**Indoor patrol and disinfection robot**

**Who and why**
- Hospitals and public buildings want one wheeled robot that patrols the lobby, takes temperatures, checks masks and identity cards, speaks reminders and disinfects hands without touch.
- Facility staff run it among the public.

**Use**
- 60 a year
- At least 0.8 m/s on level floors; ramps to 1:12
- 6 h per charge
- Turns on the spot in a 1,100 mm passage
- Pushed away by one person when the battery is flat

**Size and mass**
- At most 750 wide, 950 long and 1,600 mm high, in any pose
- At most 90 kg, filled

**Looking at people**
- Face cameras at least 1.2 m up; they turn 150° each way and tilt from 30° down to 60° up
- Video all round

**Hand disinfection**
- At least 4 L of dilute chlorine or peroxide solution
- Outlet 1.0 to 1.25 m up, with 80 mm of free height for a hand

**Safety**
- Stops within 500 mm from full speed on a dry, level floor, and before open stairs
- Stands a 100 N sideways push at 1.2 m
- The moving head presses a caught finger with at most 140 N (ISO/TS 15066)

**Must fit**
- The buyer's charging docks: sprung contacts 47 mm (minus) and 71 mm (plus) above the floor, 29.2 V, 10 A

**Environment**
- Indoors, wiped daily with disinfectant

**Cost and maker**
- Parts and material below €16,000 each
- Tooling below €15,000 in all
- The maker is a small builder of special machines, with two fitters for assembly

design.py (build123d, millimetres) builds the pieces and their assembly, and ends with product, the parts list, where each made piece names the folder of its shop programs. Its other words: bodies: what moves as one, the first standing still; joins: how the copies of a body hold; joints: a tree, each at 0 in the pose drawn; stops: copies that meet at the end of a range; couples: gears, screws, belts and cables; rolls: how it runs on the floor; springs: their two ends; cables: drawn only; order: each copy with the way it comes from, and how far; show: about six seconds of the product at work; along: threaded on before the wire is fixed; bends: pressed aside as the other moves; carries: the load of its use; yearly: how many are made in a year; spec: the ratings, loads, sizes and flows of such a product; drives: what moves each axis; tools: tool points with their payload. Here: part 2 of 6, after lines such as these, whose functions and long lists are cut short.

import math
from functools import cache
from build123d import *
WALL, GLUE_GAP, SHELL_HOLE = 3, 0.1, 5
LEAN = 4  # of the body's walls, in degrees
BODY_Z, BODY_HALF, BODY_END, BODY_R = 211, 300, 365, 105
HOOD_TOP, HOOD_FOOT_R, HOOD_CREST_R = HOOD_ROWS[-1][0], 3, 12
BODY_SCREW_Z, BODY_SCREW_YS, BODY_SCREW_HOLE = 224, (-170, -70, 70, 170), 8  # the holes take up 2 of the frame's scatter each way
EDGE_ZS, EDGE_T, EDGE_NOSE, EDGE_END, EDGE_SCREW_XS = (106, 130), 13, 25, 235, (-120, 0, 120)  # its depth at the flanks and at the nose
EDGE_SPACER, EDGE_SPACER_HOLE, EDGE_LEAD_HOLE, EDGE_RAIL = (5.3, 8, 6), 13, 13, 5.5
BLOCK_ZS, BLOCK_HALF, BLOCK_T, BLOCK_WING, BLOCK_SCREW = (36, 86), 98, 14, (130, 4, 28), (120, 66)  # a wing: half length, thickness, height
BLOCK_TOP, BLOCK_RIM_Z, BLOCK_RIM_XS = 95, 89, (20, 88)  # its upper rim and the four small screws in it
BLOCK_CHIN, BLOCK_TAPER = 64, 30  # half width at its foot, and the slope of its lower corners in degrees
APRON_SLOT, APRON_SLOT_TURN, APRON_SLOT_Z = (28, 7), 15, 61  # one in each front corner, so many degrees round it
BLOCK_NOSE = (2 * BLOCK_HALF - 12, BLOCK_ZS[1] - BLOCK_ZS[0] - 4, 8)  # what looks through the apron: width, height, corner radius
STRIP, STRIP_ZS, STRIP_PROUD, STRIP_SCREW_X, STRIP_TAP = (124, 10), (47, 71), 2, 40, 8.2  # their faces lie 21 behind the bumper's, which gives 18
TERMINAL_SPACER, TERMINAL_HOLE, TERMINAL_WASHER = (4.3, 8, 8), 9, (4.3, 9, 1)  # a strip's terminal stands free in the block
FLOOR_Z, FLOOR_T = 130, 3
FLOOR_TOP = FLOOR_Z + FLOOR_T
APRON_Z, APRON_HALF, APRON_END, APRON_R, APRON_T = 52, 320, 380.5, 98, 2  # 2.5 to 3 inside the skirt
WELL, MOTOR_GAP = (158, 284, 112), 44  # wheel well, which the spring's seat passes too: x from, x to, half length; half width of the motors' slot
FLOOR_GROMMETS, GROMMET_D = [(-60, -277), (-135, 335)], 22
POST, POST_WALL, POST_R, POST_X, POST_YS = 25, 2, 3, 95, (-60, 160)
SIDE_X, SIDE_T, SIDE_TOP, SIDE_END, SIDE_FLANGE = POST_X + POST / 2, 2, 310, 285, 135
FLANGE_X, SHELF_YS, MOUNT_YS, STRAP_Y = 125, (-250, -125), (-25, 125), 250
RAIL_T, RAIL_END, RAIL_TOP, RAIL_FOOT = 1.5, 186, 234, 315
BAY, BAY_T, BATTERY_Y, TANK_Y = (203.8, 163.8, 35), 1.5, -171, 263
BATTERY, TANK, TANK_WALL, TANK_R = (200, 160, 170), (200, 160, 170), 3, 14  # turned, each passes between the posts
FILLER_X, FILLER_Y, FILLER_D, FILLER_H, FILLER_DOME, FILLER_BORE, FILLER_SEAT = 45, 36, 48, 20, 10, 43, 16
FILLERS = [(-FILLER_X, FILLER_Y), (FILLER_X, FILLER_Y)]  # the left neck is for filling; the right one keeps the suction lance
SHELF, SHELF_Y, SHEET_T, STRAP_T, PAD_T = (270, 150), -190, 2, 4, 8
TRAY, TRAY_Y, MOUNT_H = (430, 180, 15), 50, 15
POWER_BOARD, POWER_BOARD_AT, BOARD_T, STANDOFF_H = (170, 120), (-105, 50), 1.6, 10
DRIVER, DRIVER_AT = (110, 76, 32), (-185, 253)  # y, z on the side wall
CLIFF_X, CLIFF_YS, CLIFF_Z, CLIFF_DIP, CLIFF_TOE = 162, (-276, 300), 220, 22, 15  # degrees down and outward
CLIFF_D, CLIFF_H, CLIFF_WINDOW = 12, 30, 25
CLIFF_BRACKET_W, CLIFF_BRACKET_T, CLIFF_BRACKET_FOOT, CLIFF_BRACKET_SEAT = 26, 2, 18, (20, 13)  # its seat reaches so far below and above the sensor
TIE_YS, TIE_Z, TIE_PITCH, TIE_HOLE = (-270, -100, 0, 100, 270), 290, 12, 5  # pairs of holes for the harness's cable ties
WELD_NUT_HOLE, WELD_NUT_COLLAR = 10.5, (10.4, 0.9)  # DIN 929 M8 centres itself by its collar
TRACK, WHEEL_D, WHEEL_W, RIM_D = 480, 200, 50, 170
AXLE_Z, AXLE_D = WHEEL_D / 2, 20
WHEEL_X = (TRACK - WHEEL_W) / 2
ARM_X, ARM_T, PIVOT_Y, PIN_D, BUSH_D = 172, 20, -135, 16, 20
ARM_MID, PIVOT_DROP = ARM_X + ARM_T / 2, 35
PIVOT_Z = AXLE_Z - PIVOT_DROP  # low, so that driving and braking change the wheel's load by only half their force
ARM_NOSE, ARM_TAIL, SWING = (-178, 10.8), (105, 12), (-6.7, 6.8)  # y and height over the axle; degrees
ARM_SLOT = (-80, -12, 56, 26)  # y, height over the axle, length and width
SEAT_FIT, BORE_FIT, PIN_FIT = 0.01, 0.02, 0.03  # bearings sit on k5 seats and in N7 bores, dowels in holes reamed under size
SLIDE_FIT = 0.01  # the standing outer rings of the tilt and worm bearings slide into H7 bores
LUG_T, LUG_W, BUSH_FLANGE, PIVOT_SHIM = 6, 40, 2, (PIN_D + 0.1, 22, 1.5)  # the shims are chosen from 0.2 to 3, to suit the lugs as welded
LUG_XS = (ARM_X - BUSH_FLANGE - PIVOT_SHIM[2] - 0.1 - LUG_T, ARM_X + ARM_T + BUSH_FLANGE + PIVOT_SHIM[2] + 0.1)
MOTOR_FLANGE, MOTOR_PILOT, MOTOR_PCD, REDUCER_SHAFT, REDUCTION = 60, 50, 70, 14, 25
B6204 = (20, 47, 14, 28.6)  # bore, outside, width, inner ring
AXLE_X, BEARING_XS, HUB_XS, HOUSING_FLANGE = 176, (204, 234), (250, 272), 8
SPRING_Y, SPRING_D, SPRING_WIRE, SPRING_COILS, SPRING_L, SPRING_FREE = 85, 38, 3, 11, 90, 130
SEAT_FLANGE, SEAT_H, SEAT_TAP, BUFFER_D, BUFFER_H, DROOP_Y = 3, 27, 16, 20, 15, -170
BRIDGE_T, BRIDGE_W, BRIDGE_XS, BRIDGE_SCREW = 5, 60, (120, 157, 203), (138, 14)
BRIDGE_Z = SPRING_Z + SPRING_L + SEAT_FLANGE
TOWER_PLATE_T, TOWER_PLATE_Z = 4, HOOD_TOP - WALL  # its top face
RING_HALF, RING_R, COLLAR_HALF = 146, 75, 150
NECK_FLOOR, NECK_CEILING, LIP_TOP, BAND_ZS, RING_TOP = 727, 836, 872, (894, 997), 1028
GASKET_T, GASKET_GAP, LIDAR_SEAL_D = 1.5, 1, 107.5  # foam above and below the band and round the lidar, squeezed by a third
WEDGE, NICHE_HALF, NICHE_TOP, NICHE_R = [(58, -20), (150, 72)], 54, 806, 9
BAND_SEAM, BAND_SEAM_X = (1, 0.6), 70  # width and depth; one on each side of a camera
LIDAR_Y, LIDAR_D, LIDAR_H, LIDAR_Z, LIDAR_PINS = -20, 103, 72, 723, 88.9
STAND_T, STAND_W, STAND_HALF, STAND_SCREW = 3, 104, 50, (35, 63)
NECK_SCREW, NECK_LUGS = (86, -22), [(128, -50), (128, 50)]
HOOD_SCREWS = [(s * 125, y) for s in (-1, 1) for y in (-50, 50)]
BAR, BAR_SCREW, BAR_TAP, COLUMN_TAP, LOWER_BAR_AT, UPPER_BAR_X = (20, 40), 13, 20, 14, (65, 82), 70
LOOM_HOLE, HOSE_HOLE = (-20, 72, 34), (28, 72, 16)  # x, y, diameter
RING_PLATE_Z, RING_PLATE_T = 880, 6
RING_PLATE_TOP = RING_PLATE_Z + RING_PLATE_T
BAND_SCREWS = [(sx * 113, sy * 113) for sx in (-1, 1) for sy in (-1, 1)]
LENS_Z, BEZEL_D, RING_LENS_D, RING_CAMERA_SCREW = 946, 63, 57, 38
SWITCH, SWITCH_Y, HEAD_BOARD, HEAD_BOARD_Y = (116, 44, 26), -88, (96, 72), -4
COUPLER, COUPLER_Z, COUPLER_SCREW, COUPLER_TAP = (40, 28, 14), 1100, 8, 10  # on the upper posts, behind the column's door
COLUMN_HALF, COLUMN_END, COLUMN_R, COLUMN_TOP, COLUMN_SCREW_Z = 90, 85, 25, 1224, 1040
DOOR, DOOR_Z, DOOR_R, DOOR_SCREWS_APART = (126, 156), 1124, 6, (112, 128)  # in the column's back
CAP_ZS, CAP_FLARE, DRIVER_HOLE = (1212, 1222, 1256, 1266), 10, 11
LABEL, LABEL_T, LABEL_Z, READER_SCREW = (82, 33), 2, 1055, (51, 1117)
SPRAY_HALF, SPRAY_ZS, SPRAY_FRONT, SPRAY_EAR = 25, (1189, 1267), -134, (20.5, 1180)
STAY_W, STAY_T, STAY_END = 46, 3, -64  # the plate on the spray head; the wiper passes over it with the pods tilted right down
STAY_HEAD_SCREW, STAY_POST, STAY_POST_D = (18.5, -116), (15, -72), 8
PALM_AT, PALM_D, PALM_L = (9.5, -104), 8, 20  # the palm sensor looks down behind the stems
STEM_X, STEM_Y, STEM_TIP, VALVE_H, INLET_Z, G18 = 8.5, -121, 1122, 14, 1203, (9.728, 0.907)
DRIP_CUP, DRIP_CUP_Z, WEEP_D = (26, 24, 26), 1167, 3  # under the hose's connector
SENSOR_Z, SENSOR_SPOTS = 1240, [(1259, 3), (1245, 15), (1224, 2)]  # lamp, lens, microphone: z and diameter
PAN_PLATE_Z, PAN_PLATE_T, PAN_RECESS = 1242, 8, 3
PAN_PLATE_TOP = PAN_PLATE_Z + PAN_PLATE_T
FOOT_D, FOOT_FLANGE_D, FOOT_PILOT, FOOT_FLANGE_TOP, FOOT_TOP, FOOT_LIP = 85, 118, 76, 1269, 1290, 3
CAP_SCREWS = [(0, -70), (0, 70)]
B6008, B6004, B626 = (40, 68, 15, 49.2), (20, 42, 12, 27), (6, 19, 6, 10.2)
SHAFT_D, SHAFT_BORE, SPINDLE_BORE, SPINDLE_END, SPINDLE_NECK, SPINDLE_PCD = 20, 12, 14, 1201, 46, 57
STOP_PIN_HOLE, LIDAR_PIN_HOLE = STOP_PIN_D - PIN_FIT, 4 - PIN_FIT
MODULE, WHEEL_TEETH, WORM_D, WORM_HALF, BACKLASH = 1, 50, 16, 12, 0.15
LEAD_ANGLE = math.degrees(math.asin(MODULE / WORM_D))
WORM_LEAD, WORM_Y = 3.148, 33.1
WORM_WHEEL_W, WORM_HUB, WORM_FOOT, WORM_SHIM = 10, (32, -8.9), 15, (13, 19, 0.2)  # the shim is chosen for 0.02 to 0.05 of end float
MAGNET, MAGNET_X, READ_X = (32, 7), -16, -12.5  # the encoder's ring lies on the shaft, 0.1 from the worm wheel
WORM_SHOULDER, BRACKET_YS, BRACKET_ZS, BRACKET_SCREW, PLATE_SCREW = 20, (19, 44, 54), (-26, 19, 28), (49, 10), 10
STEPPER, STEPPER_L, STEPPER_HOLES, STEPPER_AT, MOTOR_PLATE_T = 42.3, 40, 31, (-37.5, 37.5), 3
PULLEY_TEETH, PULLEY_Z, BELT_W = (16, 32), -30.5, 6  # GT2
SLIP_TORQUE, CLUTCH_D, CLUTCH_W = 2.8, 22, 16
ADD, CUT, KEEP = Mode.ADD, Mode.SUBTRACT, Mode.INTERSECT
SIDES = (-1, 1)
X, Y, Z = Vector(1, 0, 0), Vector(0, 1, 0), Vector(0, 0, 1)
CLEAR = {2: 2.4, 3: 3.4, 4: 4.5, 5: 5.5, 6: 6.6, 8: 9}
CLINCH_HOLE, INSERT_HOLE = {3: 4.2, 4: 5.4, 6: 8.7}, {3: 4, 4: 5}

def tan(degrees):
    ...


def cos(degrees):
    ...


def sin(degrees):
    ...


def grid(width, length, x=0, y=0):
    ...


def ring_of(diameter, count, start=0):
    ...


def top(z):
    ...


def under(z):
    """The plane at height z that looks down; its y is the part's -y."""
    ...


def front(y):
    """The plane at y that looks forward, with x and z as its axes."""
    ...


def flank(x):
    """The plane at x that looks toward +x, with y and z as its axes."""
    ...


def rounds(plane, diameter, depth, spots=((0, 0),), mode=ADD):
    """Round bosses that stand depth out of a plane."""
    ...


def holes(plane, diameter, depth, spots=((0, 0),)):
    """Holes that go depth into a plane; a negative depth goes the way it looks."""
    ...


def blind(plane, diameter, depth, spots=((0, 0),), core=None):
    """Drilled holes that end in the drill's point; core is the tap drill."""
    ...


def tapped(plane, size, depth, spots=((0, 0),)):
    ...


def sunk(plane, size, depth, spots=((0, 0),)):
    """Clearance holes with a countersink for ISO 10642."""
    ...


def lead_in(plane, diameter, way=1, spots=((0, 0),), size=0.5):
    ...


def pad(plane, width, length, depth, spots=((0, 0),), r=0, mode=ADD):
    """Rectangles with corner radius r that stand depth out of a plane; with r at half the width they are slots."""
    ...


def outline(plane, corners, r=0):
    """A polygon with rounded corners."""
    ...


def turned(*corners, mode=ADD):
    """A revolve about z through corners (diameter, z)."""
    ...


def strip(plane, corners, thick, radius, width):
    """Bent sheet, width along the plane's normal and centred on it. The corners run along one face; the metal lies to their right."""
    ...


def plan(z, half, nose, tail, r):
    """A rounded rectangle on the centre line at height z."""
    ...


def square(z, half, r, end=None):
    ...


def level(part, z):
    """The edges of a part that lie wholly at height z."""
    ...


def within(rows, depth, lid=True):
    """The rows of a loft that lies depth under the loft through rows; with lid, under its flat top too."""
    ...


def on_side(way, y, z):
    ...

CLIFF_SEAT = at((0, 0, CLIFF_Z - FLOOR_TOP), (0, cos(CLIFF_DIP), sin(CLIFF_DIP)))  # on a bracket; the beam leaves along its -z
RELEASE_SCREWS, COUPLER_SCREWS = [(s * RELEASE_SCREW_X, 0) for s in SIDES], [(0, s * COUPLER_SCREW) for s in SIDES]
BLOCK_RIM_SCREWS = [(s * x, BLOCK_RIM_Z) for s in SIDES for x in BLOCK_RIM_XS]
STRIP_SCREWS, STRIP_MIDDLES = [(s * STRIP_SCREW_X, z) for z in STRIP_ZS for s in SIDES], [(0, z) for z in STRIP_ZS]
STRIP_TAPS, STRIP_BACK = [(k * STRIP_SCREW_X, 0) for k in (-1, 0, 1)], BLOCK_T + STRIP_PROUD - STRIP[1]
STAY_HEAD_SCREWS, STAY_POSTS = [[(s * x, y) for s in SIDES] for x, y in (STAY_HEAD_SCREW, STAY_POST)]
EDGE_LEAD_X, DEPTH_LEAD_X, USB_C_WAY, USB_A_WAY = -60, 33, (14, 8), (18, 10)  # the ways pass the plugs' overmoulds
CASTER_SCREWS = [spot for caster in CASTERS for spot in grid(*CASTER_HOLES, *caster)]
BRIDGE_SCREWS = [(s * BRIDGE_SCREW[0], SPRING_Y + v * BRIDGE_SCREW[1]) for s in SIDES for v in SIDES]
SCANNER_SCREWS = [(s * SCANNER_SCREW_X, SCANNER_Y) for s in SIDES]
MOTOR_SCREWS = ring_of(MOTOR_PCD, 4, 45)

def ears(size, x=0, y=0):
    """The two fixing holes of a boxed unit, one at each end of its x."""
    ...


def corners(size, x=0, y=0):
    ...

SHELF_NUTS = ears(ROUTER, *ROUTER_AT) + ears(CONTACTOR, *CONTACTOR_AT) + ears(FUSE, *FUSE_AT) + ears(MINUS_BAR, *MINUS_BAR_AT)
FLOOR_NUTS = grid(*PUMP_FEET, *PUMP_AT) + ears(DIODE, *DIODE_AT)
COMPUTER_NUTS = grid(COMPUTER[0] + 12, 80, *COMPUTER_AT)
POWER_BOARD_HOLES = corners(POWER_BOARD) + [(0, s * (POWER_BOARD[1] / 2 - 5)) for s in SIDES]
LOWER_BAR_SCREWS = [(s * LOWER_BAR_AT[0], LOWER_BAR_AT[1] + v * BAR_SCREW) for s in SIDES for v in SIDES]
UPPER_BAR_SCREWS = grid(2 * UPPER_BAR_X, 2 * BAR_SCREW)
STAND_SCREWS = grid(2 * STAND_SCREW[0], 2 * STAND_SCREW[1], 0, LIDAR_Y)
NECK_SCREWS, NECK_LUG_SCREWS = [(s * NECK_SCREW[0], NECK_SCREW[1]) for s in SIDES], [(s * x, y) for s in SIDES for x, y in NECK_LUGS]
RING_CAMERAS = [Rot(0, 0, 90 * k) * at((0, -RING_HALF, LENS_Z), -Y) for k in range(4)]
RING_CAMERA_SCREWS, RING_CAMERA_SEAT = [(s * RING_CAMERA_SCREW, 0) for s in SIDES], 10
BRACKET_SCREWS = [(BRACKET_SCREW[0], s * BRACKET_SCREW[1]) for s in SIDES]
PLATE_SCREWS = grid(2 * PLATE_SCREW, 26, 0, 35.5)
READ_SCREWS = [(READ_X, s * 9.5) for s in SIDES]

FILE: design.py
def make_contact_block():
    """Its wings lie behind the apron and its nose looks through it. Its back is z = 0, and its y is the robot's height."""
    (low, high), (wing, wing_t, wing_h) = BLOCK_ZS, BLOCK_WING
    middle = BLOCK_SCREW[1]
    flare = BLOCK_CHIN + (middle - low) / tan(BLOCK_TAPER)
    chin = [(-BLOCK_CHIN, low), (BLOCK_CHIN, low), (flare, middle), (-flare, middle)]
    with BuildPart() as block:
        pad(top(0), 2 * wing, wing_h, wing_t, [(0, middle)], r=6)
        pad(top(0), 2 * BLOCK_HALF, BLOCK_TOP - middle, wing_t, [(0, (middle + BLOCK_TOP) / 2)], r=6)
        extrude(outline(top(0), chin), wing_t)
        fillet([e for e in block.edges().filter_by(Axis.Z) if abs(abs(e.center().Y - middle) - wing_h / 2) < 0.01 and abs(e.center().X) < BLOCK_HALF + 1], 4.5)
        with BuildSketch(top(wing_t)):
            Polygon(*chin[:3], (flare, high), (-flare, high), chin[3], align=None)
            with Locations((0, (low + high) / 2)):
                RectangleRounded(*BLOCK_NOSE, mode=KEEP)
        extrude(amount=BLOCK_T - wing_t)
        pad(top(BLOCK_T), STRIP[0] + 10.4, STRIP[1] + 0.2, STRIP_PROUD - STRIP[1], STRIP_MIDDLES, r=5.1, mode=CUT)
        holes(top(BLOCK_T), TERMINAL_HOLE, BLOCK_T, STRIP_MIDDLES)
        holes(top(BLOCK_T), CLEAR[4], BLOCK_T, STRIP_SCREWS + [(s * BLOCK_SCREW[0], BLOCK_SCREW[1]) for s in SIDES])
        holes(top(wing_t), CLEAR[3], wing_t, BLOCK_RIM_SCREWS)
    return block.part


def make_charging_strip():
    """The outer screws hold it in the block. The middle one clamps its lead's ring terminal on a brass spacer, metal to metal."""
    with BuildPart() as bar:
        pad(top(0), *STRIP, STRIP[1])
        tapped(top(0), 4, -STRIP_TAP, STRIP_TAPS)
    return bar.part


# ---------------------------------------------------------------- welded frame
def make_floor_plate():
    with BuildPart() as plate:
        extrude(square(0, APRON_HALF - 1, APRON_R - 1, APRON_END - 1), FLOOR_T)
        with BuildSketch() as wells:
            Rectangle(2 * WELL[1], 2 * MOTOR_GAP)
            with Locations(*[(s * (WELL[0] + WELL[1]) / 2, 0) for s in SIDES]):
                Rectangle(WELL[1] - WELL[0], 2 * WELL[2])
            fillet(wells.vertices(), 6)
        extrude(amount=FLOOR_T, mode=CUT)
        face = top(FLOOR_T)
        holes(face, WELD_NUT_HOLE, FLOOR_T, CASTER_SCREWS)
        holes(face, CLINCH_HOLE[6], FLOOR_T, BRIDGE_SCREWS)
        holes(face, CLINCH_HOLE[4], FLOOR_T, FLOOR_NUTS)
        holes(face, CLEAR[6], FLOOR_T, [(s * ARM_MID, DROOP_Y) for s in SIDES])
        holes(face, CLEAR[3], FLOOR_T, SCANNER_SCREWS)
        holes(face, GROMMET_D, FLOOR_T, FLOOR_GROMMETS)
    return plate.part


def apron():
    with BuildPart() as band:
        path = [(APRON_HALF, -0.2), (APRON_HALF, -APRON_END), (-APRON_HALF, -APRON_END), (-APRON_HALF, -0.2)]
        strip(top((APRON_Z + FLOOR_Z) / 2), path, APRON_T, APRON_R - APRON_T, FLOOR_Z - APRON_Z)
        holes(front(-APRON_END), CLEAR[5], APRON_T, [(x, sum(EDGE_ZS) / 2) for x in EDGE_SCREW_XS])
        holes(front(-APRON_END), EDGE_LEAD_HOLE, APRON_T, [(EDGE_LEAD_X, sum(EDGE_ZS) / 2)])
    return band.part


def make_apron_rear():
    return apron()


def make_apron_front():
    with BuildPart() as band:
        add(apron())
        pad(front(-APRON_END), BLOCK_NOSE[0] + 1, BLOCK_NOSE[1] + 1, -APRON_T, [(0, sum(BLOCK_ZS) / 2)], r=BLOCK_NOSE[2], mode=CUT)
        holes(front(-APRON_END), CLEAR[4], APRON_T, [(s * BLOCK_SCREW[0], BLOCK_SCREW[1]) for s in SIDES])
        holes(front(-APRON_END), CLEAR[3], APRON_T, BLOCK_RIM_SCREWS)
        for s in SIDES:
            corner = Pos(s * (APRON_HALF - APRON_R), APRON_R - APRON_END, APRON_SLOT_Z) * Rot(0, 0, s * APRON_SLOT_TURN)
            pad(Plane(corner * front(-APRON_R).location), *APRON_SLOT, -3 * APRON_T, r=APRON_SLOT[1], mode=CUT)
    return band.part


def make_side_wall():
    """The same fore and aft, so that one piece serves both sides."""
    with BuildPart() as wall:
        strip(Plane.XZ, [(SIDE_X, FLOOR_TOP), (SIDE_X, SIDE_TOP), (SIDE_FLANGE, SIDE_TOP)], SIDE_T, SIDE_T, 2 * SIDE_END)
        face = flank(SIDE_X + SIDE_T)
        pad(face, 2 * MOTOR_GAP, 150, -SIDE_T, [(0, FLOOR_TOP)], r=30, mode=CUT)  # motor arch
        pad(face, 130, 44, -SIDE_T, [(s * 185, 180) for s in SIDES], r=20, mode=CUT)
        holes(face, CLINCH_HOLE[4], SIDE_T, [spot for s in SIDES for spot in ears(DRIVER, s * DRIVER_AT[0], DRIVER_AT[1])])
        holes(face, TIE_HOLE, SIDE_T, [(y + s * TIE_PITCH / 2, TIE_Z) for y in TIE_YS for s in SIDES])
        holes(top(SIDE_TOP), CLINCH_HOLE[4], SIDE_T, [(FLANGE_X, s * y) for s in SIDES for y in (MOUNT_YS[0], *SHELF_YS)])
    return wall.part


def make_shell_rail():
    """Skirt and body are screwed to it; it also stiffens the floor beside the wheel."""
    x = lambda z: BODY_HALF - (z - BODY_Z) * tan(LEAN) - 2 * WALL - 2 * GLUE_GAP
    with BuildPart() as rail:
        strip(Plane.XZ, [(x(RAIL_TOP), RAIL_TOP), (x(FLOOR_TOP + RAIL_T), FLOOR_TOP + RAIL_T), (RAIL_FOOT, FLOOR_TOP + RAIL_T)], RAIL_T, RAIL_T, 2 * RAIL_END)
        for y in BODY_SCREW_YS:
            holes(Plane(on_side(1, y, BODY_SCREW_Z)), CLINCH_HOLE[4], 10)
    return rail.part


POST_L, POST_VENT_Z = TOWER_PLATE_Z - TOWER_PLATE_T - FLOOR_TOP, 500


def make_frame_post():
    with BuildPart() as post:
        pad(top(0), POST, POST, POST_L, r=POST_R)
        pad(top(0), POST - 2 * POST_WALL, POST - 2 * POST_WALL, POST_L, r=POST_R - POST_WALL, mode=CUT)
        holes(flank(POST / 2), 4, POST_WALL, [(0, POST_VENT_Z)])  # vent for welding
    return post.part


def make_tower_plate():
    """It is a closed roof over the electronics; only the loom and the hose pass it."""
    with BuildPart() as plate:
        extrude(square(0, RING_HALF, RING_R), -TOWER_PLATE_T)
        holes(top(0), CLEAR[6], TOWER_PLATE_T, LOWER_BAR_SCREWS)
        holes(top(0), 4, TOWER_PLATE_T, HOOD_SCREWS + STAND_SCREWS + NECK_SCREWS)
        for x, y, d in (LOOM_HOLE, HOSE_HOLE):
            holes(top(0), d, TOWER_PLATE_T, [(x, y)])
    return plate.part


def make_pivot_lug():
    """Its origin is on the pivot."""
    with BuildPart() as lug:
        rounds(top(0), LUG_W, LUG_T)
        pad(top(0), LUG_W, FLOOR_Z - PIVOT_Z, LUG_T, [(0, (FLOOR_Z - PIVOT_Z) / 2)])
        holes(top(LUG_T), PIN_D, LUG_T)
    return lug.part


def make_cliff_bracket():
    """It stands on z = 0, and its seat leans toward -y."""
    seat = Plane(CLIFF_SEAT)
    knee, tip = [Vector(0, seat.origin.Z) + Vector(-sin(CLIFF_DIP), cos(CLIFF_DIP)) * s * reach for s, reach in zip(SIDES, CLIFF_BRACKET_SEAT)]
    with BuildPart() as bracket:
        strip(Plane.YZ, [(knee.X + CLIFF_BRACKET_FOOT, 0), (knee.X, 0), knee, tip], CLIFF_BRACKET_T, CLIFF_BRACKET_T, CLIFF_BRACKET_W)
        holes(seat, CLIFF_D + 0.5, -CLIFF_BRACKET_T)
    return bracket.part


def make_bay_tray():
    """One locates the battery, the other the tank."""
    width, length, height = BAY
    with BuildPart() as tray:
        for plane, span, other in ((Plane.XZ, width, length), (Plane.YZ, length, width)):
            strip(plane, [(span / 2, height), (span / 2, 0), (-span / 2, 0), (-span / 2, height)], BAY_T, BAY_T, other - 4 * BAY_T - 2)
    return tray.part


# ---------------------------------------------------------------- trays and tank
def make_battery_shelf():
    """Holds the battery down and carries fuse, contactor, minus bar and router."""
    with BuildPart() as shelf:
        pad(top(0), *SHELF, SHEET_T, [(0, SHELF_Y)], r=8)
        holes(top(SHEET_T), CLEAR[4], SHEET_T, [(s * FLANGE_X, y) for s in SIDES for y in SHELF_YS])
        holes(top(SHEET_T), CLINCH_HOLE[4], SHEET_T, SHELF_NUTS)
    return shelf.part


def make_tank_strap():
    """It also carries the brake release lever."""
    with BuildPart() as strap:
        pad(top(0), SHELF[0], 30, STRAP_T, r=8)
        holes(top(STRAP_T), CLEAR[4], STRAP_T, [(s * FLANGE_X, 0) for s in SIDES])
        holes(top(STRAP_T), 4, STRAP_T, RELEASE_SCREWS)
    return strap.part


def make_pad():
    """The strap squeezes it by a third."""
    with BuildPart() as foam:
        pad(top(0), 160, 24, PAD_T, r=4)
    return foam.part


def make_electronics_tray():
    width, length, height = TRAY
    with BuildPart() as tray:
        strip(Plane.YZ, [(TRAY_Y + length / 2, height), (TRAY_Y + length / 2, 0), (TRAY_Y - length / 2, 0), (TRAY_Y - length / 2, height)], SHEET_T, SHEET_T, width)
        holes(top(SHEET_T), CLEAR[4], SHEET_T, [(s * FLANGE_X, y) for s in SIDES for y in MOUNT_YS])
        holes(top(SHEET_T), CLINCH_HOLE[4], SHEET_T, COMPUTER_NUTS)
        holes(top(SHEET_T), CLINCH_HOLE[3], SHEET_T, [(POWER_BOARD_AT[0] + x, POWER_BOARD_AT[1] + y) for x, y in POWER_BOARD_HOLES])
    return tray.part


@cache
def tank_form(depth):
    with BuildPart() as form:
        pad(top(depth), TANK[0] - 2 * depth, TANK[1] - 2 * depth, TANK[2] - 2 * depth)
        fillet(form.edges(), TANK_R - depth)
        rounds(top(TANK[2] - TANK_R), FILLER_D - 2 * depth, TANK_R + FILLER_H + FILLER_DOME - depth, FILLERS)
        fillet([e for e in level(form, TANK[2] - depth) if e.geom_type == GeomType.CIRCLE], 2 + depth)
        fillet(level(form, TANK[2] + FILLER_H + FILLER_DOME - depth), 7 - depth)
    return form.part


def make_tank():
    with BuildPart() as tank:
        add(tank_form(0))
        add(tank_form(TANK_WALL), mode=CUT)
        split(bisect_by=under(TANK[2] + FILLER_H))
        holes(top(TANK[2] + FILLER_H), FILLER_BORE, FILLER_SEAT, FILLERS)  # seats of the plug caps
    return tank.part


# ---------------------------------------------------------------- drive module
def make_swing_arm():
    """Its origin is on the axle; its x runs rearward and its y up."""
    (nose, nose_top), (tail, tail_top) = ARM_NOSE, ARM_TAIL
    with BuildPart() as arm:
        with BuildSketch() as sketch:
            Circle(44)
            heel = (PIVOT_Y - 10, -PIVOT_DROP - 22)
            Polygon((nose, -8), heel, (0, -32), (tail, -10), (tail, tail_top), (0, tail_top), (0, 32), (PIVOT_Y, nose_top), (nose, nose_top), align=None)
            fillet([v for v in sketch.vertices() if heel[0] + 1 < v.X < tail and abs(v.Y) > 1], 8)
            fillet([v for v in sketch.vertices() if v.X in (nose, tail)], 4)
            fillet(sketch.vertices().sort_by(Axis.Y)[0], 20)
        extrude(amount=ARM_T)
        pad(top(ARM_T), *ARM_SLOT[2:], -ARM_T, [ARM_SLOT[:2]], r=ARM_SLOT[3] / 2, mode=CUT)
        holes(top(ARM_T), CLEAR[5], ARM_T, MOTOR_SCREWS)
        for d, centre in ((MOTOR_PILOT, (0, 0)), (BUSH_D, (PIVOT_Y, -PIVOT_DROP))):
            holes(top(ARM_T), d, ARM_T, [centre])
            lead_in(top(ARM_T), d, 1, [centre])
            lead_in(top(0), d, -1, [centre])
        tapped(Plane((SPRING_Y, tail_top, ARM_T / 2), X, Y), 6, SEAT_TAP)
    return arm.part


def make_bearing_housing():
    """Its flange lies on the arm at z = 0."""
    seat, width = B6204[1] - BORE_FIT, B6204[2]
    inner, outer = [x - ARM_X - ARM_T for x in BEARING_XS]
    end, pilot = outer + width, MOTOR_PILOT - 0.03
    with BuildPart() as housing:
        turned((seat + 1, -3), (pilot - 0.8, -3), (pilot, -2.6), (pilot, 0), (85, 0), (86, 0.5), (86, HOUSING_FLANGE - 0.5), (85, HOUSING_FLANGE), (58, HOUSING_FLANGE), (58, end - 0.5), (57, end),
               (seat + 1, end), (seat, end - 0.5), (seat, outer), (41, outer), (41, inner + width), (seat, inner + width), (seat, -2.5))
        holes(top(HOUSING_FLANGE), CLEAR[5], HOUSING_FLANGE, MOTOR_SCREWS)
    return housing.part


AXLE_HEAD, AXLE_SEAT, AXLE_L = BEARING_XS[0] - AXLE_X, BEARING_XS[1] + B6204[2] - AXLE_X, HUB_XS[1] - 0.5 - AXLE_X
WHEEL_KEY, WHEEL_KEY_X, RIM_KEYWAY = (6, 6, 16), sum(HUB_XS) / 2, 12.8
AXLE_SOCKET, AXLE_KEYWAY, AXLE_TAP = 27.5, (5, 9.3, 21), 22  # the keyway: width, height over the axis, length
AXLE_RELIEF = (19, AXLE_KEYWAY[2], AXLE_KEYWAY[2] + 3)  # the slotting tool runs out into this groove


def make_axle():
    """Its head takes the reducer's shaft and key; the bearing seats are k5."""
    with BuildPart() as axle:
        turned((0, 0), (26, 0), (27, 0.5), (27, AXLE_HEAD), (AXLE_D + SEAT_FIT, AXLE_HEAD), (AXLE_D + SEAT_FIT, AXLE_SEAT), (AXLE_D - 0.03, AXLE_SEAT), (AXLE_D - 0.03, AXLE_L - 1), (AXLE_D - 2, AXLE_L), (0, AXLE_L))
        blind(top(0), REDUCER_SHAFT, -AXLE_SOCKET)
        lead_in(top(0), REDUCER_SHAFT, -1)
        holes(top(AXLE_RELIEF[2]), AXLE_RELIEF[0], AXLE_RELIEF[2] - AXLE_RELIEF[1])
        pad(top(0), AXLE_KEYWAY[1], AXLE_KEYWAY[0], AXLE_KEYWAY[2], [(AXLE_KEYWAY[1] / 2, 0)], mode=CUT)
        pad(flank(AXLE_D / 2), WHEEL_KEY[0], WHEEL_KEY[2], -3.5, [(0, WHEEL_KEY_X - AXLE_X)], r=3, mode=CUT)
        tapped(top(AXLE_L), 8, AXLE_TAP)
    return axle.part


def sleeve(bore, outside, length):
    with BuildPart() as tube:
        turned((bore, 0), (outside, 0), (outside, length), (bore, length))
    return tube.part


def make_axle_spacer():
    return sleeve(AXLE_D + 0.2, 27, BEARING_XS[1] - BEARING_XS[0] - B6204[2])


RIM_HOLES, RIM_HOLE_D = ring_of(108, 10, 18), 25


def make_rim():
    """Dished, so that the bearings lie in the plane of the tyre."""
    web, end = [x - WHEEL_X for x in HUB_XS]
    with BuildPart() as rim:
        turned((RIM_D - 12, 0), (RIM_D - 2, 0), (RIM_D, 1), (RIM_D, WHEEL_W - 1), (RIM_D - 2, WHEEL_W), (44, WHEEL_W), (44, end - 0.5), (43, end), (AXLE_D + 1, end), (AXLE_D, end - 0.5),
               (AXLE_D, web + 0.5), (AXLE_D + 1, web), (RIM_D - 12, web))
        holes(top(WHEEL_W), RIM_HOLE_D, WHEEL_W - web, RIM_HOLES)
        pad(top(web), RIM_KEYWAY, WHEEL_KEY[0], end - web, [(RIM_KEYWAY / 2, 0)], mode=CUT)
    return rim.part


PIN_GRIP = LUG_XS[1] + LUG_T - LUG_XS[0] + PIVOT_SHIM[2]
PIN_GROOVE = (12, -PIN_GRIP - 0.1, -PIN_GRIP - 1.45)


def make_pivot_pin():
    """Its groove takes a DIN 6799 clip of size 12."""
    d, (neck, near, far) = PIN_D - 0.05, PIN_GROOVE
    with BuildPart() as pin:
        turned((0, 4), (21, 4), (22, 3.5), (22, 0), (d, 0), (d, near), (neck, near), (neck, far), (d, far), (d, near - 4), (d - 2, near - 5), (0, near - 5))
    return pin.part


def make_spring_seat():
    with BuildPart() as seat:
        turned((CLEAR[6], 0), (SPRING_D + 2, 0), (SPRING_D + 2, SEAT_FLANGE), (SPRING_D - 2 * SPRING_WIRE - 1, SEAT_FLANGE), (SPRING_D - 2 * SPRING_WIRE - 1, 10), (25, SEAT_H), (11, SEAT_H), (11, SEAT_H - 8), (CLEAR[6], SEAT_H - 8))
    return seat.part


def make_spring():
    return sleeve(SPRING_D - 2 * SPRING_WIRE, SPRING_D, SPRING_L)


def make_spring_bridge():
    foot, web, tip = BRIDGE_XS
    with BuildPart() as bridge:
        strip(Plane.XZ, [(tip, BRIDGE_Z), (web, BRIDGE_Z), (web, FLOOR_TOP), (foot, FLOOR_TOP)], BRIDGE_T, BRIDGE_T, BRIDGE_W)
        holes(top(FLOOR_TOP + BRIDGE_T), CLEAR[6], BRIDGE_T, [(BRIDGE_SCREW[0], s * BRIDGE_SCREW[1]) for s in SIDES])
        holes(top(BRIDGE_Z + BRIDGE_T), CLEAR[6], BRIDGE_T, [(ARM_MID, 0)])
    return bridge.part


# ---------------------------------------------------------------- tower
def make_lidar_stand():
    """The lidar sits on its 1/4-20 screw and two pins"""
    high, foot = LIDAR_Z - TOWER_PLATE_Z, STAND_SCREW[1] + 9
    with BuildPart() as stand:
        strip(Plane.YZ, [(-foot, STAND_T), (-STAND_HALF, STAND_T), (-STAND_HALF, high), (STAND_HALF, high), (STAND_HALF, STAND_T), (foot, STAND_T)], STAND_T, STAND_T, STAND_W)
        holes(top(high), CLEAR[6], STAND_T)
        holes(top(high), LIDAR_PIN_HOLE, STAND_T, ring_of(LIDAR_PINS, 2))
        holes(top(STAND_T), CLEAR[4], STAND_T, grid(2 * STAND_SCREW[0], 2 * STAND_SCREW[1]))
    return stand.part


def tower_post(length):
    with BuildPart() as post:
        pad(top(0), *BAR, length)
        for z, depth in ((0, -BAR_TAP), (length, BAR_TAP)):
            tapped(top(z), 6, depth, [(0, s * BAR_SCREW) for s in SIDES])
    return post.part


def make_lower_post():
    return tower_post(RING_PLATE_Z - TOWER_PLATE_Z)


POST_COUPLER_SCREWS = [(y, COUPLER_Z - RING_PLATE_TOP + z) for y, z in COUPLER_SCREWS]


def make_upper_post():
    with BuildPart() as post:
        add(tower_post(PAN_PLATE_Z - RING_PLATE_TOP))
        tapped(flank(BAR[0] / 2), 4, COLUMN_TAP, [(0, COLUMN_SCREW_Z - RING_PLATE_TOP)])
        tapped(flank(-BAR[0] / 2), 3, -COUPLER_TAP, POST_COUPLER_SCREWS)
    return post.part


RING_PLATE_TAPS = {4: BAND_SCREWS + ears(SWITCH, 0, SWITCH_Y), 3: corners(HEAD_BOARD, 0, HEAD_BOARD_Y)}


def make_ring_plate():
    with BuildPart() as plate:
        extrude(square(0, RING_HALF - WALL - 0.5, RING_R - WALL), RING_PLATE_T)
        face = top(RING_PLATE_T)
        holes(face, CLEAR[6], RING_PLATE_T, LOWER_BAR_SCREWS + UPPER_BAR_SCREWS)
        holes(face, CLEAR[4], RING_PLATE_T, NECK_LUG_SCREWS)
        holes(face, DRIVER_HOLE, RING_PLATE_T, NECK_SCREWS)  # for the driver
        for size, spots in RING_PLATE_TAPS.items():
            holes(face, size, RING_PLATE_T, spots)
        for x, y, d in (LOOM_HOLE, HOSE_HOLE):
            holes(face, d, RING_PLATE_T, [(x, y)])
    return plate.part


def wedge(depth):
    """The neck's support in plan: it opens to the front, so that the lidar sees half a turn."""
    (x0, y0), (x1, y1) = WEDGE
    with BuildSketch(top(NECK_FLOOR - 6)) as sketch:
        Polygon((depth * 0.41 - x0, y0 + depth), (x0 - depth * 0.41, y0 + depth), (2 * x1 - x0 - depth * 0.41, 2 * y1 - y0 + depth), (x0 + depth * 0.41 - 2 * x1, 2 * y1 - y0 + depth), align=None)
        RectangleRounded(2 * (COLLAR_HALF - 1 - depth), 2 * (COLLAR_HALF - 1 - depth), RING_R + 3 - depth, mode=KEEP)
        fillet([v for v in sketch.vertices() if abs(v.X) > x0 + 9 and v.Y < y1 + 5 and abs(v.Y - y0 - depth * 1.41 - (abs(v.X) - x0) * (y1 - y0) / (x1 - x0)) < 0.1], 14 - depth)
    return sketch.sketch

def niche(depth):
    """The lidar's recess in the neck."""
    with BuildPart() as recess:
        pad(top(NECK_FLOOR - depth), 2 * (NICHE_HALF + depth), 3 * NICHE_HALF, NICHE_TOP - NECK_FLOOR + 2 * depth, [(0, LIDAR_Y - NICHE_HALF / 2 + depth + 2)], r=NICHE_HALF - 4 + depth)
        fillet(level(recess, NICHE_TOP + depth), NICHE_R + depth)
    return recess.part


@cache
def neck_form(depth):
    half, r, past = COLLAR_HALF - depth, RING_R + 4 - depth, bool(depth)
    with BuildPart() as form:
        extrude(square(HOOD_TOP - past, half, r), NECK_FLOOR - depth - HOOD_TOP + past)
        chamfer(level(form, NECK_FLOOR - depth), 6 - 0.6 * depth)
        extrude(square(NECK_CEILING + depth, half, r), LIP_TOP - NECK_CEILING - depth * 1.4)
        chamfer(level(form, NECK_CEILING + depth), 7 - 0.6 * depth)
        loft([square(LIP_TOP - 0.4 * depth, half, r), square(LIP_TOP + 4 - 0.4 * depth, RING_HALF - depth, RING_R - depth)], ruled=True)
        extrude(square(LIP_TOP, RING_HALF - depth, RING_R - depth), BAND_ZS[0] - LIP_TOP + past)
        extrude(wedge(depth), NECK_CEILING - NECK_FLOOR + 14)
        add(niche(depth), mode=CUT)
    return form.part


def make_neck_right():
    """The seam between the halves takes a bead of silicone"""
    with BuildPart() as neck:
        add(neck_form(0))
        add(neck_form(WALL), mode=CUT)
        split(bisect_by=flank(0.25))
        holes(top(NECK_FLOOR), LIDAR_D + 3, WALL, [(0, LIDAR_Y)])
        holes(front(LIDAR_Y + NICHE_HALF - 8), 12, 16, [(0, LIDAR_Z + 11)])  # for the lidar's lead
        rounds(top(HOOD_TOP), 14, NECK_FLOOR - 1 - HOOD_TOP, [NECK_SCREW])
        holes(top(NECK_FLOOR), 8, NECK_FLOOR - HOOD_TOP - 4, [NECK_SCREW])
        holes(top(NECK_FLOOR), CLEAR[4], 40, [NECK_SCREW])
        holes(top(NECK_CEILING + WALL), DRIVER_HOLE, WALL, [NECK_SCREW])  # for the driver
        pad(top(RING_PLATE_Z), 24, 14, -9, [(x + 4, y) for x, y in NECK_LUGS], r=3)
        holes(top(RING_PLATE_Z), 5, 9, NECK_LUGS)
    return neck.part


def make_neck_left():
    with BuildPart() as neck:
        add(mirror(make_neck_right(), Plane.YZ, mode=Mode.PRIVATE))
    return neck.part


def make_camera_band():
    low, high = BAND_ZS[0] + GASKET_GAP, BAND_ZS[1] - GASKET_GAP
    with BuildPart() as band:
        extrude(square(low, RING_HALF, RING_R), high - low)
        extrude(square(RING_PLATE_TOP, RING_HALF - WALL - 0.3, RING_R - WALL - 0.3), low - RING_PLATE_TOP)
        extrude(square(low + WALL, RING_HALF - WALL, RING_R - WALL), high - low, mode=CUT)
        extrude(square(RING_PLATE_TOP, RING_HALF - 2 * WALL, RING_R - 2 * WALL), high - low, mode=CUT)
        rounds(top(RING_PLATE_TOP), 22, 4, BAND_SCREWS)
        holes(top(RING_PLATE_TOP + 4), CLEAR[4], 4, BAND_SCREWS)
        for place in RING_CAMERAS:
            rounds(Plane(place).offset(-1), 9, 1 - RING_CAMERA_SEAT, RING_CAMERA_SCREWS)
            holes(Plane(place).offset(-RING_CAMERA_SEAT), 4, -7, RING_CAMERA_SCREWS)
            holes(Plane(place), RING_LENS_D + 3, WALL)
            pad(Plane(place), BAND_SEAM[0], high - low, -BAND_SEAM[1], [(s * BAND_SEAM_X, (low + high) / 2 - LENS_Z) for s in SIDES], mode=CUT)
    return band.part


def make_band_gasket():
    """Keeps what runs off the ring cap outside the tower"""
    with BuildPart() as gasket:
        extrude(square(0, RING_HALF - 0.2, RING_R - 0.2), GASKET_T)
        extrude(square(0, RING_HALF - WALL - 0.2, RING_R - WALL - 0.2), GASKET_T, mode=CUT)
    return gasket.part


def make_lens_bezel():
    """Its camera is bedded in it with silicone"""
    with BuildPart() as bezel:
        turned((RING_LENS_D, -WALL), (RING_LENS_D + 2.7, -WALL), (RING_LENS_D + 2.7, 0), (BEZEL_D, 0), (BEZEL_D, 1.5), (BEZEL_D - 1, 2), (RING_LENS_D + 2, 2), (RING_LENS_D, 1))
    return bezel.part


def make_ring_cap():
    low = BAND_ZS[1]
    rows = [(low, RING_HALF, -RING_HALF, RING_HALF, RING_R), (1015, RING_HALF, -RING_HALF, RING_HALF, RING_R), (RING_TOP, RING_HALF - 11, 11 - RING_HALF, RING_HALF - 11, RING_R - 11)]
    bar = UPPER_BAR_X + BAR[0] / 2
    with BuildPart() as cap:
        loft([plan(*row) for row in rows], ruled=True)
        fillet(level(cap, rows[1][0]) + level(cap, RING_TOP), 6)
        extrude(square(low - 6, RING_HALF - WALL - 0.3, RING_R - WALL - 0.3), 6)
        loft([plan(*row) for row in within([(low + WALL, *rows[0][1:]), *rows[1:]], WALL)], ruled=True, mode=CUT)
        extrude(square(low - 6, RING_HALF - 2 * WALL, RING_R - 2 * WALL), 10, mode=CUT)
        extrude(square(RING_TOP, COLUMN_HALF - WALL - 0.3, COLUMN_R - WALL, COLUMN_END - WALL - 0.3), 5)  # spigot for the column
        pad(top(RING_TOP), COLUMN_HALF - WALL - bar - 0.2, 30, 22, [(s * (COLUMN_HALF - WALL + bar) / 2, 0) for s in SIDES])
        extrude(square(RING_TOP - 5, bar + 0.1, COLUMN_R - 8, COLUMN_END - 2 * WALL), 30, mode=CUT)
        holes(flank(COLUMN_HALF), CLEAR[4], 2 * COLUMN_HALF, [(0, COLUMN_SCREW_Z)])
        pad(top(RING_TOP), LABEL[0], 5, -1.5, [(0, -COLUMN_END - 7)], r=2.5, mode=CUT)  # a card stands in this groove
    return cap.part


def make_column():
    with BuildPart() as column:
        extrude(square(RING_TOP, COLUMN_HALF, COLUMN_R, COLUMN_END), COLUMN_TOP - RING_TOP)
        extrude(square(RING_TOP, COLUMN_HALF - WALL, COLUMN_R - WALL, COLUMN_END - WALL), COLUMN_TOP - RING_TOP, mode=CUT)
        face = front(-COLUMN_END)
        ears_at = [(s * SPRAY_EAR[0], SPRAY_EAR[1]) for s in SIDES]
        with BuildSketch(top(SPRAY_EAR[1] - WALL / 2)):  # a rib leads the spray head's load to the side walls
            RectangleRounded(2 * COLUMN_HALF - WALL, 2 * COLUMN_END - WALL, COLUMN_R - WALL / 2)
            with Locations((0, WALL - COLUMN_END)):
                Rectangle(2 * COLUMN_HALF, 2 * (DRIP_CUP[1] + 2), mode=KEEP)
        extrude(amount=WALL)
        rounds(face, 9, -8, ears_at)
        holes(face, 4, 8, ears_at)
        holes(face, 16, WALL, [(0, INLET_Z)])
        (wide, deep, high), cup_y = DRIP_CUP, WALL - COLUMN_END + DRIP_CUP[1] / 2  # a weeping connector drains to the outside, behind the stems
        pad(top(DRIP_CUP_Z - 2), wide + 4, deep + 4, high + 2, [(0, cup_y)], r=1)
        pad(top(DRIP_CUP_Z), wide, deep, high, [(0, cup_y)], mode=CUT)
        holes(face, WEEP_D, WALL, [(0, DRIP_CUP_Z + WEEP_D / 2 + 0.2)])
        holes(face, CLEAR[2], WALL, [(s * READER_SCREW[0], READER_SCREW[1]) for s in SIDES])
        pad(face, LABEL[0] + 2, LABEL[1] + 2, -1, [(0, LABEL_Z)], r=5, mode=CUT)
        for s in SIDES:
            sunk(flank(s * COLUMN_HALF), 4, s * WALL, [(0, COLUMN_SCREW_Z)])
        seat = front(COLUMN_END - WALL)
        pad(seat.offset(-1), 18, DOOR[1], 7, [(s * (DOOR_SCREWS_APART[0] / 2 + 3), DOOR_Z) for s in SIDES], r=3)  # ledges for the door
        pad(seat, DOOR[0] + 0.6, DOOR[1] + 0.6, -WALL, [(0, DOOR_Z)], r=DOOR_R + 0.3, mode=CUT)
        holes(seat, INSERT_HOLE[3], -6, grid(*DOOR_SCREWS_APART, 0, DOOR_Z))
    return column.part


def make_column_door():
    """It opens on the pan drive, the card reader, the hose and the couplers of the pan-tilt unit's leads"""
    with BuildPart() as door:
        pad(top(0), *DOOR, WALL, r=DOOR_R)
        holes(top(WALL), CLEAR[3], WALL, grid(*DOOR_SCREWS_APART))
    return door.part


def make_reader_plate():
    with BuildPart() as plate:
        pad(top(0), *LABEL, LABEL_T, r=4)
    return plate.part


def make_column_cap():
    grow = (0.3, CAP_FLARE, CAP_FLARE, 0)
    rows = [(z, COLUMN_HALF + v, -COLUMN_END - v, COLUMN_END + v, COLUMN_R + v) for z, v in zip(CAP_ZS, grow)]
    rows[0] = (CAP_ZS[0], COLUMN_HALF + 2, -COLUMN_END - 2, COLUMN_END + 2, COLUMN_R + 2)
    with BuildPart() as cap:
        loft([plan(*row) for row in rows], ruled=True)
        fillet(level(cap, CAP_ZS[2]) + level(cap, CAP_ZS[3]), 6)
        inner = within(rows, WALL)
        loft([plan(*row) for row in [(CAP_ZS[0] + 4, COLUMN_HALF + 1, -COLUMN_END - 1, COLUMN_END + 1, COLUMN_R + 1), *inner[1:]]], ruled=True, mode=CUT)
        extrude(square(CAP_ZS[0], COLUMN_HALF + grow[0], COLUMN_R + grow[0], COLUMN_END + grow[0]), 6, mode=CUT)
        holes(top(CAP_ZS[3]), FOOT_FLANGE_D + 1, WALL)
        rounds(top(PAN_PLATE_TOP), 12, CAP_ZS[3] - 1 - PAN_PLATE_TOP, CAP_SCREWS)
        holes(top(CAP_ZS[3]), 7, CAP_ZS[3] - PAN_PLATE_TOP - 3, CAP_SCREWS)
        holes(top(CAP_ZS[3]), CLEAR[3], 20, CAP_SCREWS)
        holes(top(CAP_ZS[3]), DRIVER_HOLE, 6, UPPER_BAR_SCREWS)  # for the driver, and plugged
        holes(top(CAP_ZS[3]), STAY_POST_D + 1, 6, STAY_POSTS)
        pad(front(-COLUMN_END - CAP_FLARE), *USB_A_WAY, -WALL, [(0, SENSOR_LEAD_Z)], r=2, mode=CUT)
    return cap.part


SENSOR_LEAD_Z, SENSOR_POCKET, SENSOR_POCKET_R = 1233, (28, 48, 30), 5.5
SPRAY_BACK, SPRAY_STEP, SPRAY_EAR_T, SPRAY_CHAMFER = -COLUMN_END - CAP_FLARE - 0.5, CAP_ZS[0] - 2, 6, 1.5
INLET_WAY_D, WAY_D, CROSS_WAY, PLUG_DEPTH, STAY_TAP = 4, 2.5, SPRAY_HALF + STEM_X + 2, 7, 12


def make_spray_head():
    """A manifold with a G1/8 inlet at the back and two G1/8 outlets below; the sensors sit in dry bores of their own. Every wetted thread takes sealant."""
    low, high = SPRAY_ZS
    with BuildPart() as head:
        step, ear = SPRAY_STEP, -COLUMN_END - SPRAY_EAR_T
        side = [(SPRAY_FRONT, low), (ear, low), (ear, SPRAY_EAR[1] - 6), (-COLUMN_END, SPRAY_EAR[1] - 6), (-COLUMN_END, step), (SPRAY_BACK, step), (SPRAY_BACK, high), (SPRAY_FRONT, high)]
        extrude(outline(Plane.YZ, side), SPRAY_HALF, both=True)
        fillet(head.edges().filter_by(Axis.Y).group_by(Axis.Z)[0], 4)
        fillet(head.edges().filter_by(Axis.Y).group_by(Axis.Z)[-1], SPRAY_HALF - STAY_W / 2)
        chamfer([e for e in head.faces().sort_by(Axis.Y)[0].edges() if e.center().Z > low], SPRAY_CHAMFER)
        pad(front(SPRAY_BACK), *SENSOR_POCKET[:2], SENSOR_POCKET[2], [(0, SENSOR_Z)], r=SENSOR_POCKET_R, mode=CUT)
        holes(top(low), PALM_D, low - SENSOR_Z, [PALM_AT])
        tapped(top(high), 3, STAY_TAP, STAY_HEAD_SCREWS)
        for z, d in SENSOR_SPOTS:
            holes(front(SPRAY_FRONT), d, 10, [(0, z)])
        holes(front(ear), CLEAR[3], SPRAY_EAR_T, [(s * SPRAY_EAR[0], SPRAY_EAR[1]) for s in SIDES])
        outlets = [(s * STEM_X, STEM_Y) for s in SIDES]
        blind(top(low), G18[0], -8, outlets, 8.8)
        blind(top(low), WAY_D, low - INLET_Z - 2, outlets)
        blind(front(-COLUMN_END), G18[0], -9, [(0, INLET_Z)], 8.8)
        blind(front(-COLUMN_END), INLET_WAY_D, STEM_Y + COLUMN_END - 2, [(0, INLET_Z)])
        holes(flank(SPRAY_HALF), 4, PLUG_DEPTH, [(STEM_Y, INLET_Z)])  # the cross way is plugged
        blind(flank(SPRAY_HALF), 3.3, CROSS_WAY, [(STEM_Y, INLET_Z)])
    return head.part


def make_spray_stay():
    """It ties the spray head's top to the pan plate, so that the ear below bears little bending. Its underside is z = 0."""
    nose = SPRAY_FRONT + SPRAY_CHAMFER
    with BuildPart() as stay:
        pad(top(0), STAY_W, STAY_END - nose, STAY_T, [(0, (nose + STAY_END) / 2)], r=3)
        sunk(top(STAY_T), 3, STAY_T, STAY_HEAD_SCREWS)
        sunk(top(STAY_T), 4, STAY_T, STAY_POSTS)
    return stay.part


NOZZLE_H, NOZZLE_THREAD, STEM_BORE, STEM_TAP = 5, 5.5, 3, 8
STEM_L = SPRAY_ZS[0] - VALVE_H - NOZZLE_H - STEM_TIP


def make_stem():
    """It screws into the anti-drip valve with M6; its shoulder is at z = 0."""
    with BuildPart() as stem:
        turned((STEM_BORE, 7), (4.6, 7), (6, 6.3), (6, 2), (4.6, 2), (4.6, 0), (12, 0), (13, -0.5), (13, -29), (11, -31), (11, -STEM_L), (STEM_BORE, -STEM_L))
        tapped(top(-STEM_L), 5, -STEM_TAP)
    return stem.part


# ---------------------------------------------------------------- worm drive, the same for pan and tilt
# Its origin is the middle of the worm wheel, whose axis is x; the worm lies along z. The mesh is packed with worm gear grease.
WORM_ROOT, WORM_FLANK = WORM_D / 2 - 1.25 * MODULE, math.degrees(math.atan(tan(20) / cos(LEAD_ANGLE)))
WORM_START, WORM_END, WORM_FLAT, WORM_CLEAR = -4.75 * WORM_LEAD, PULLEY_Z - 13.5, 7, 15
WHEEL_PITCH_R = MODULE * WHEEL_TEETH / 2 / cos(LEAD_ANGLE)
WORM_JOURNAL = B626[0] + SEAT_FIT / 2  # k5 on this size


def worm_gap(r):
    """Half the width of the worm's groove at the radius r."""
    return WORM_LEAD / 4 + (r - WORM_D / 2) * tan(WORM_FLANK)


def worm_blank():
    end, journal, tip, neck, seat = B626[0] - 0.02, WORM_JOURNAL, WORM_D + 2 * MODULE, 2 * WORM_ROOT - 0.5, WORM_SHOULDER + B626[2]
    with BuildPart() as blank:
        turned((0, WORM_END), (5, WORM_END), (end, WORM_END + 0.5), (end, -seat), (journal, -seat), (journal, -WORM_SHOULDER), (9, -WORM_SHOULDER), (9, -WORM_HALF), (neck, -WORM_HALF),
               (tip, 2.5 - WORM_HALF), (tip, WORM_HALF - 2.5), (neck, WORM_HALF), (9, WORM_HALF), (9, WORM_SHOULDER), (journal, WORM_SHOULDER), (journal, seat - 0.5), (5, seat), (0, seat))
    return blank.part


def make_worm():
    groove = outline(Plane.XZ, [(r, WORM_START + s * worm_gap(r)) for s in SIDES for r in (WORM_ROOT, WORM_D / 2 + MODULE + 0.2)[::-s]])
    turn = Solid.sweep(groove.face(), Wire([Edge.make_helix(WORM_LEAD, WORM_LEAD, WORM_D / 2, (0, 0, WORM_START))]), is_frenet=True)
    with BuildPart() as worm:
        add(worm_blank())
        for k in range(9):
            add(turn.moved(Pos(0, 0, k * WORM_LEAD)), mode=CUT)
        pad(flank(B626[0] / 2 - 0.5), 8, 2 * WORM_FLAT, 2, [(0, WORM_END)], mode=CUT)  # flat for the pulley's set screw
    return worm.part


def gear_outline(plane, turn):
    """The worm wheel's involute teeth, with one tooth on its y."""
    pitch_r, pressure = WHEEL_PITCH_R, math.radians(WORM_FLANK)
    involute = lambda r: math.tan(a := math.acos(pitch_r * math.cos(pressure) / r)) - a
    half = lambda r: math.degrees((math.pi / 2 - BACKLASH / MODULE) / WHEEL_TEETH + involute(pitch_r) - involute(r))
    radii = (pitch_r - 1.25 * MODULE, pitch_r, pitch_r + MODULE)
    with BuildSketch(plane) as sketch:
        with BuildLine():
            for k in range(WHEEL_TEETH):
                rising, falling, following = [[Vector(r, 0).rotate(Axis.Z, 90 + turn + 360 * n / WHEEL_TEETH + way * half(r)) for r in radii] for n, way in ((k, -1), (k, 1), (k + 1, -1))]
                ThreePointArc(*rising)
                Line(rising[2], falling[2])
                ThreePointArc(*falling[::-1])
                Line(falling[0], following[0])
        make_face()
    return sketch.sketch


def make_worm_wheel():
    """Its axis is z. It runs on its shaft when the tolerance ring in its counterbore slips."""
    hub, back = WORM_HUB
    twist = math.degrees(WORM_WHEEL_W * sin(LEAD_ANGLE) / (MODULE * WHEEL_TEETH / 2))
    with BuildPart() as wheel:
        add(Solid.extrude_linear_with_rotation(gear_outline(top(-WORM_WHEEL_W / 2), -twist / 2).face(), (0, 0, 0), (0, 0, WORM_WHEEL_W), twist))
        turned((0, back), (hub - 1, back), (hub, back + 0.5), (hub, WORM_FOOT - 3), (26, WORM_FOOT), (0, WORM_FOOT))
        holes(top(WORM_FOOT), SHAFT_D + 0.05, WORM_FOOT - back)
        holes(top(back), CLUTCH_D, -CLUTCH_W)
        lead_in(top(WORM_FOOT), SHAFT_D + 0.05)
        lead_in(top(back), CLUTCH_D, -1)
    return wheel.part


def make_worm_bracket():
    """The play of its two screws sets the backlash before they are tightened."""
    (nose, throat, back), (low, gap, high) = BRACKET_YS, BRACKET_ZS
    with BuildPart() as bracket:
        with BuildSketch(Plane.YZ) as side:
            Polygon((nose, low), (back, low), (back, high), (nose, high), (nose, gap), (throat, gap), (throat, -gap), (nose, -gap), align=None)
            fillet([v for v in side.vertices() if abs(v.X - throat) < 0.01], 4.5)
        extrude(amount=WORM_FOOT, both=True)
        holes(top(low), B626[1] + SLIDE_FIT, low - WORM_SHOULDER - B626[2] - WORM_SHIM[2], [(0, WORM_Y)])
        lead_in(top(low), B626[1] + SLIDE_FIT, -1, [(0, WORM_Y)])
        holes(top(high), WORM_CLEAR, high - gap, [(0, WORM_Y)])
        holes(top(low), 3, low + gap, PLATE_SCREWS[::2])
        tapped(top(low), 3, -9, PLATE_SCREWS[1::2])
        tapped(flank(WORM_FOOT), 4, 12, BRACKET_SCREWS)
    return bracket.part


def make_motor_plate():
    """It keeps the worm's bearing in, and carries the stepper on slots and the angle sensor. Its outer face is z = 0."""
    x, y = STEPPER_AT
    with BuildPart() as plate:
        shape = [(WORM_FOOT - 0.5, BRACKET_YS[0] - 2), (WORM_FOOT - 0.5, y + 21), (x - 21.5, y + 21), (x - 21.5, y - 21), (READ_X - 7, y - 21), (READ_X - 7, -15), (READ_X + 7, -15), (READ_X + 7, BRACKET_YS[0] - 2)]
        extrude(outline(top(0), shape, 3), MOTOR_PLATE_T)
        holes(top(0), WORM_CLEAR, -MOTOR_PLATE_T, [(0, WORM_Y)])
        pad(top(0), 24, 22.5, MOTOR_PLATE_T, [STEPPER_AT], r=12, mode=CUT)
        pad(top(0), 4.9, CLEAR[3], MOTOR_PLATE_T, grid(STEPPER_HOLES, STEPPER_HOLES, x, y), r=2, mode=CUT)
        sunk(top(0), 3, -MOTOR_PLATE_T, PLATE_SCREWS)
        holes(top(0), 3, -MOTOR_PLATE_T, READ_SCREWS)
    return plate.part
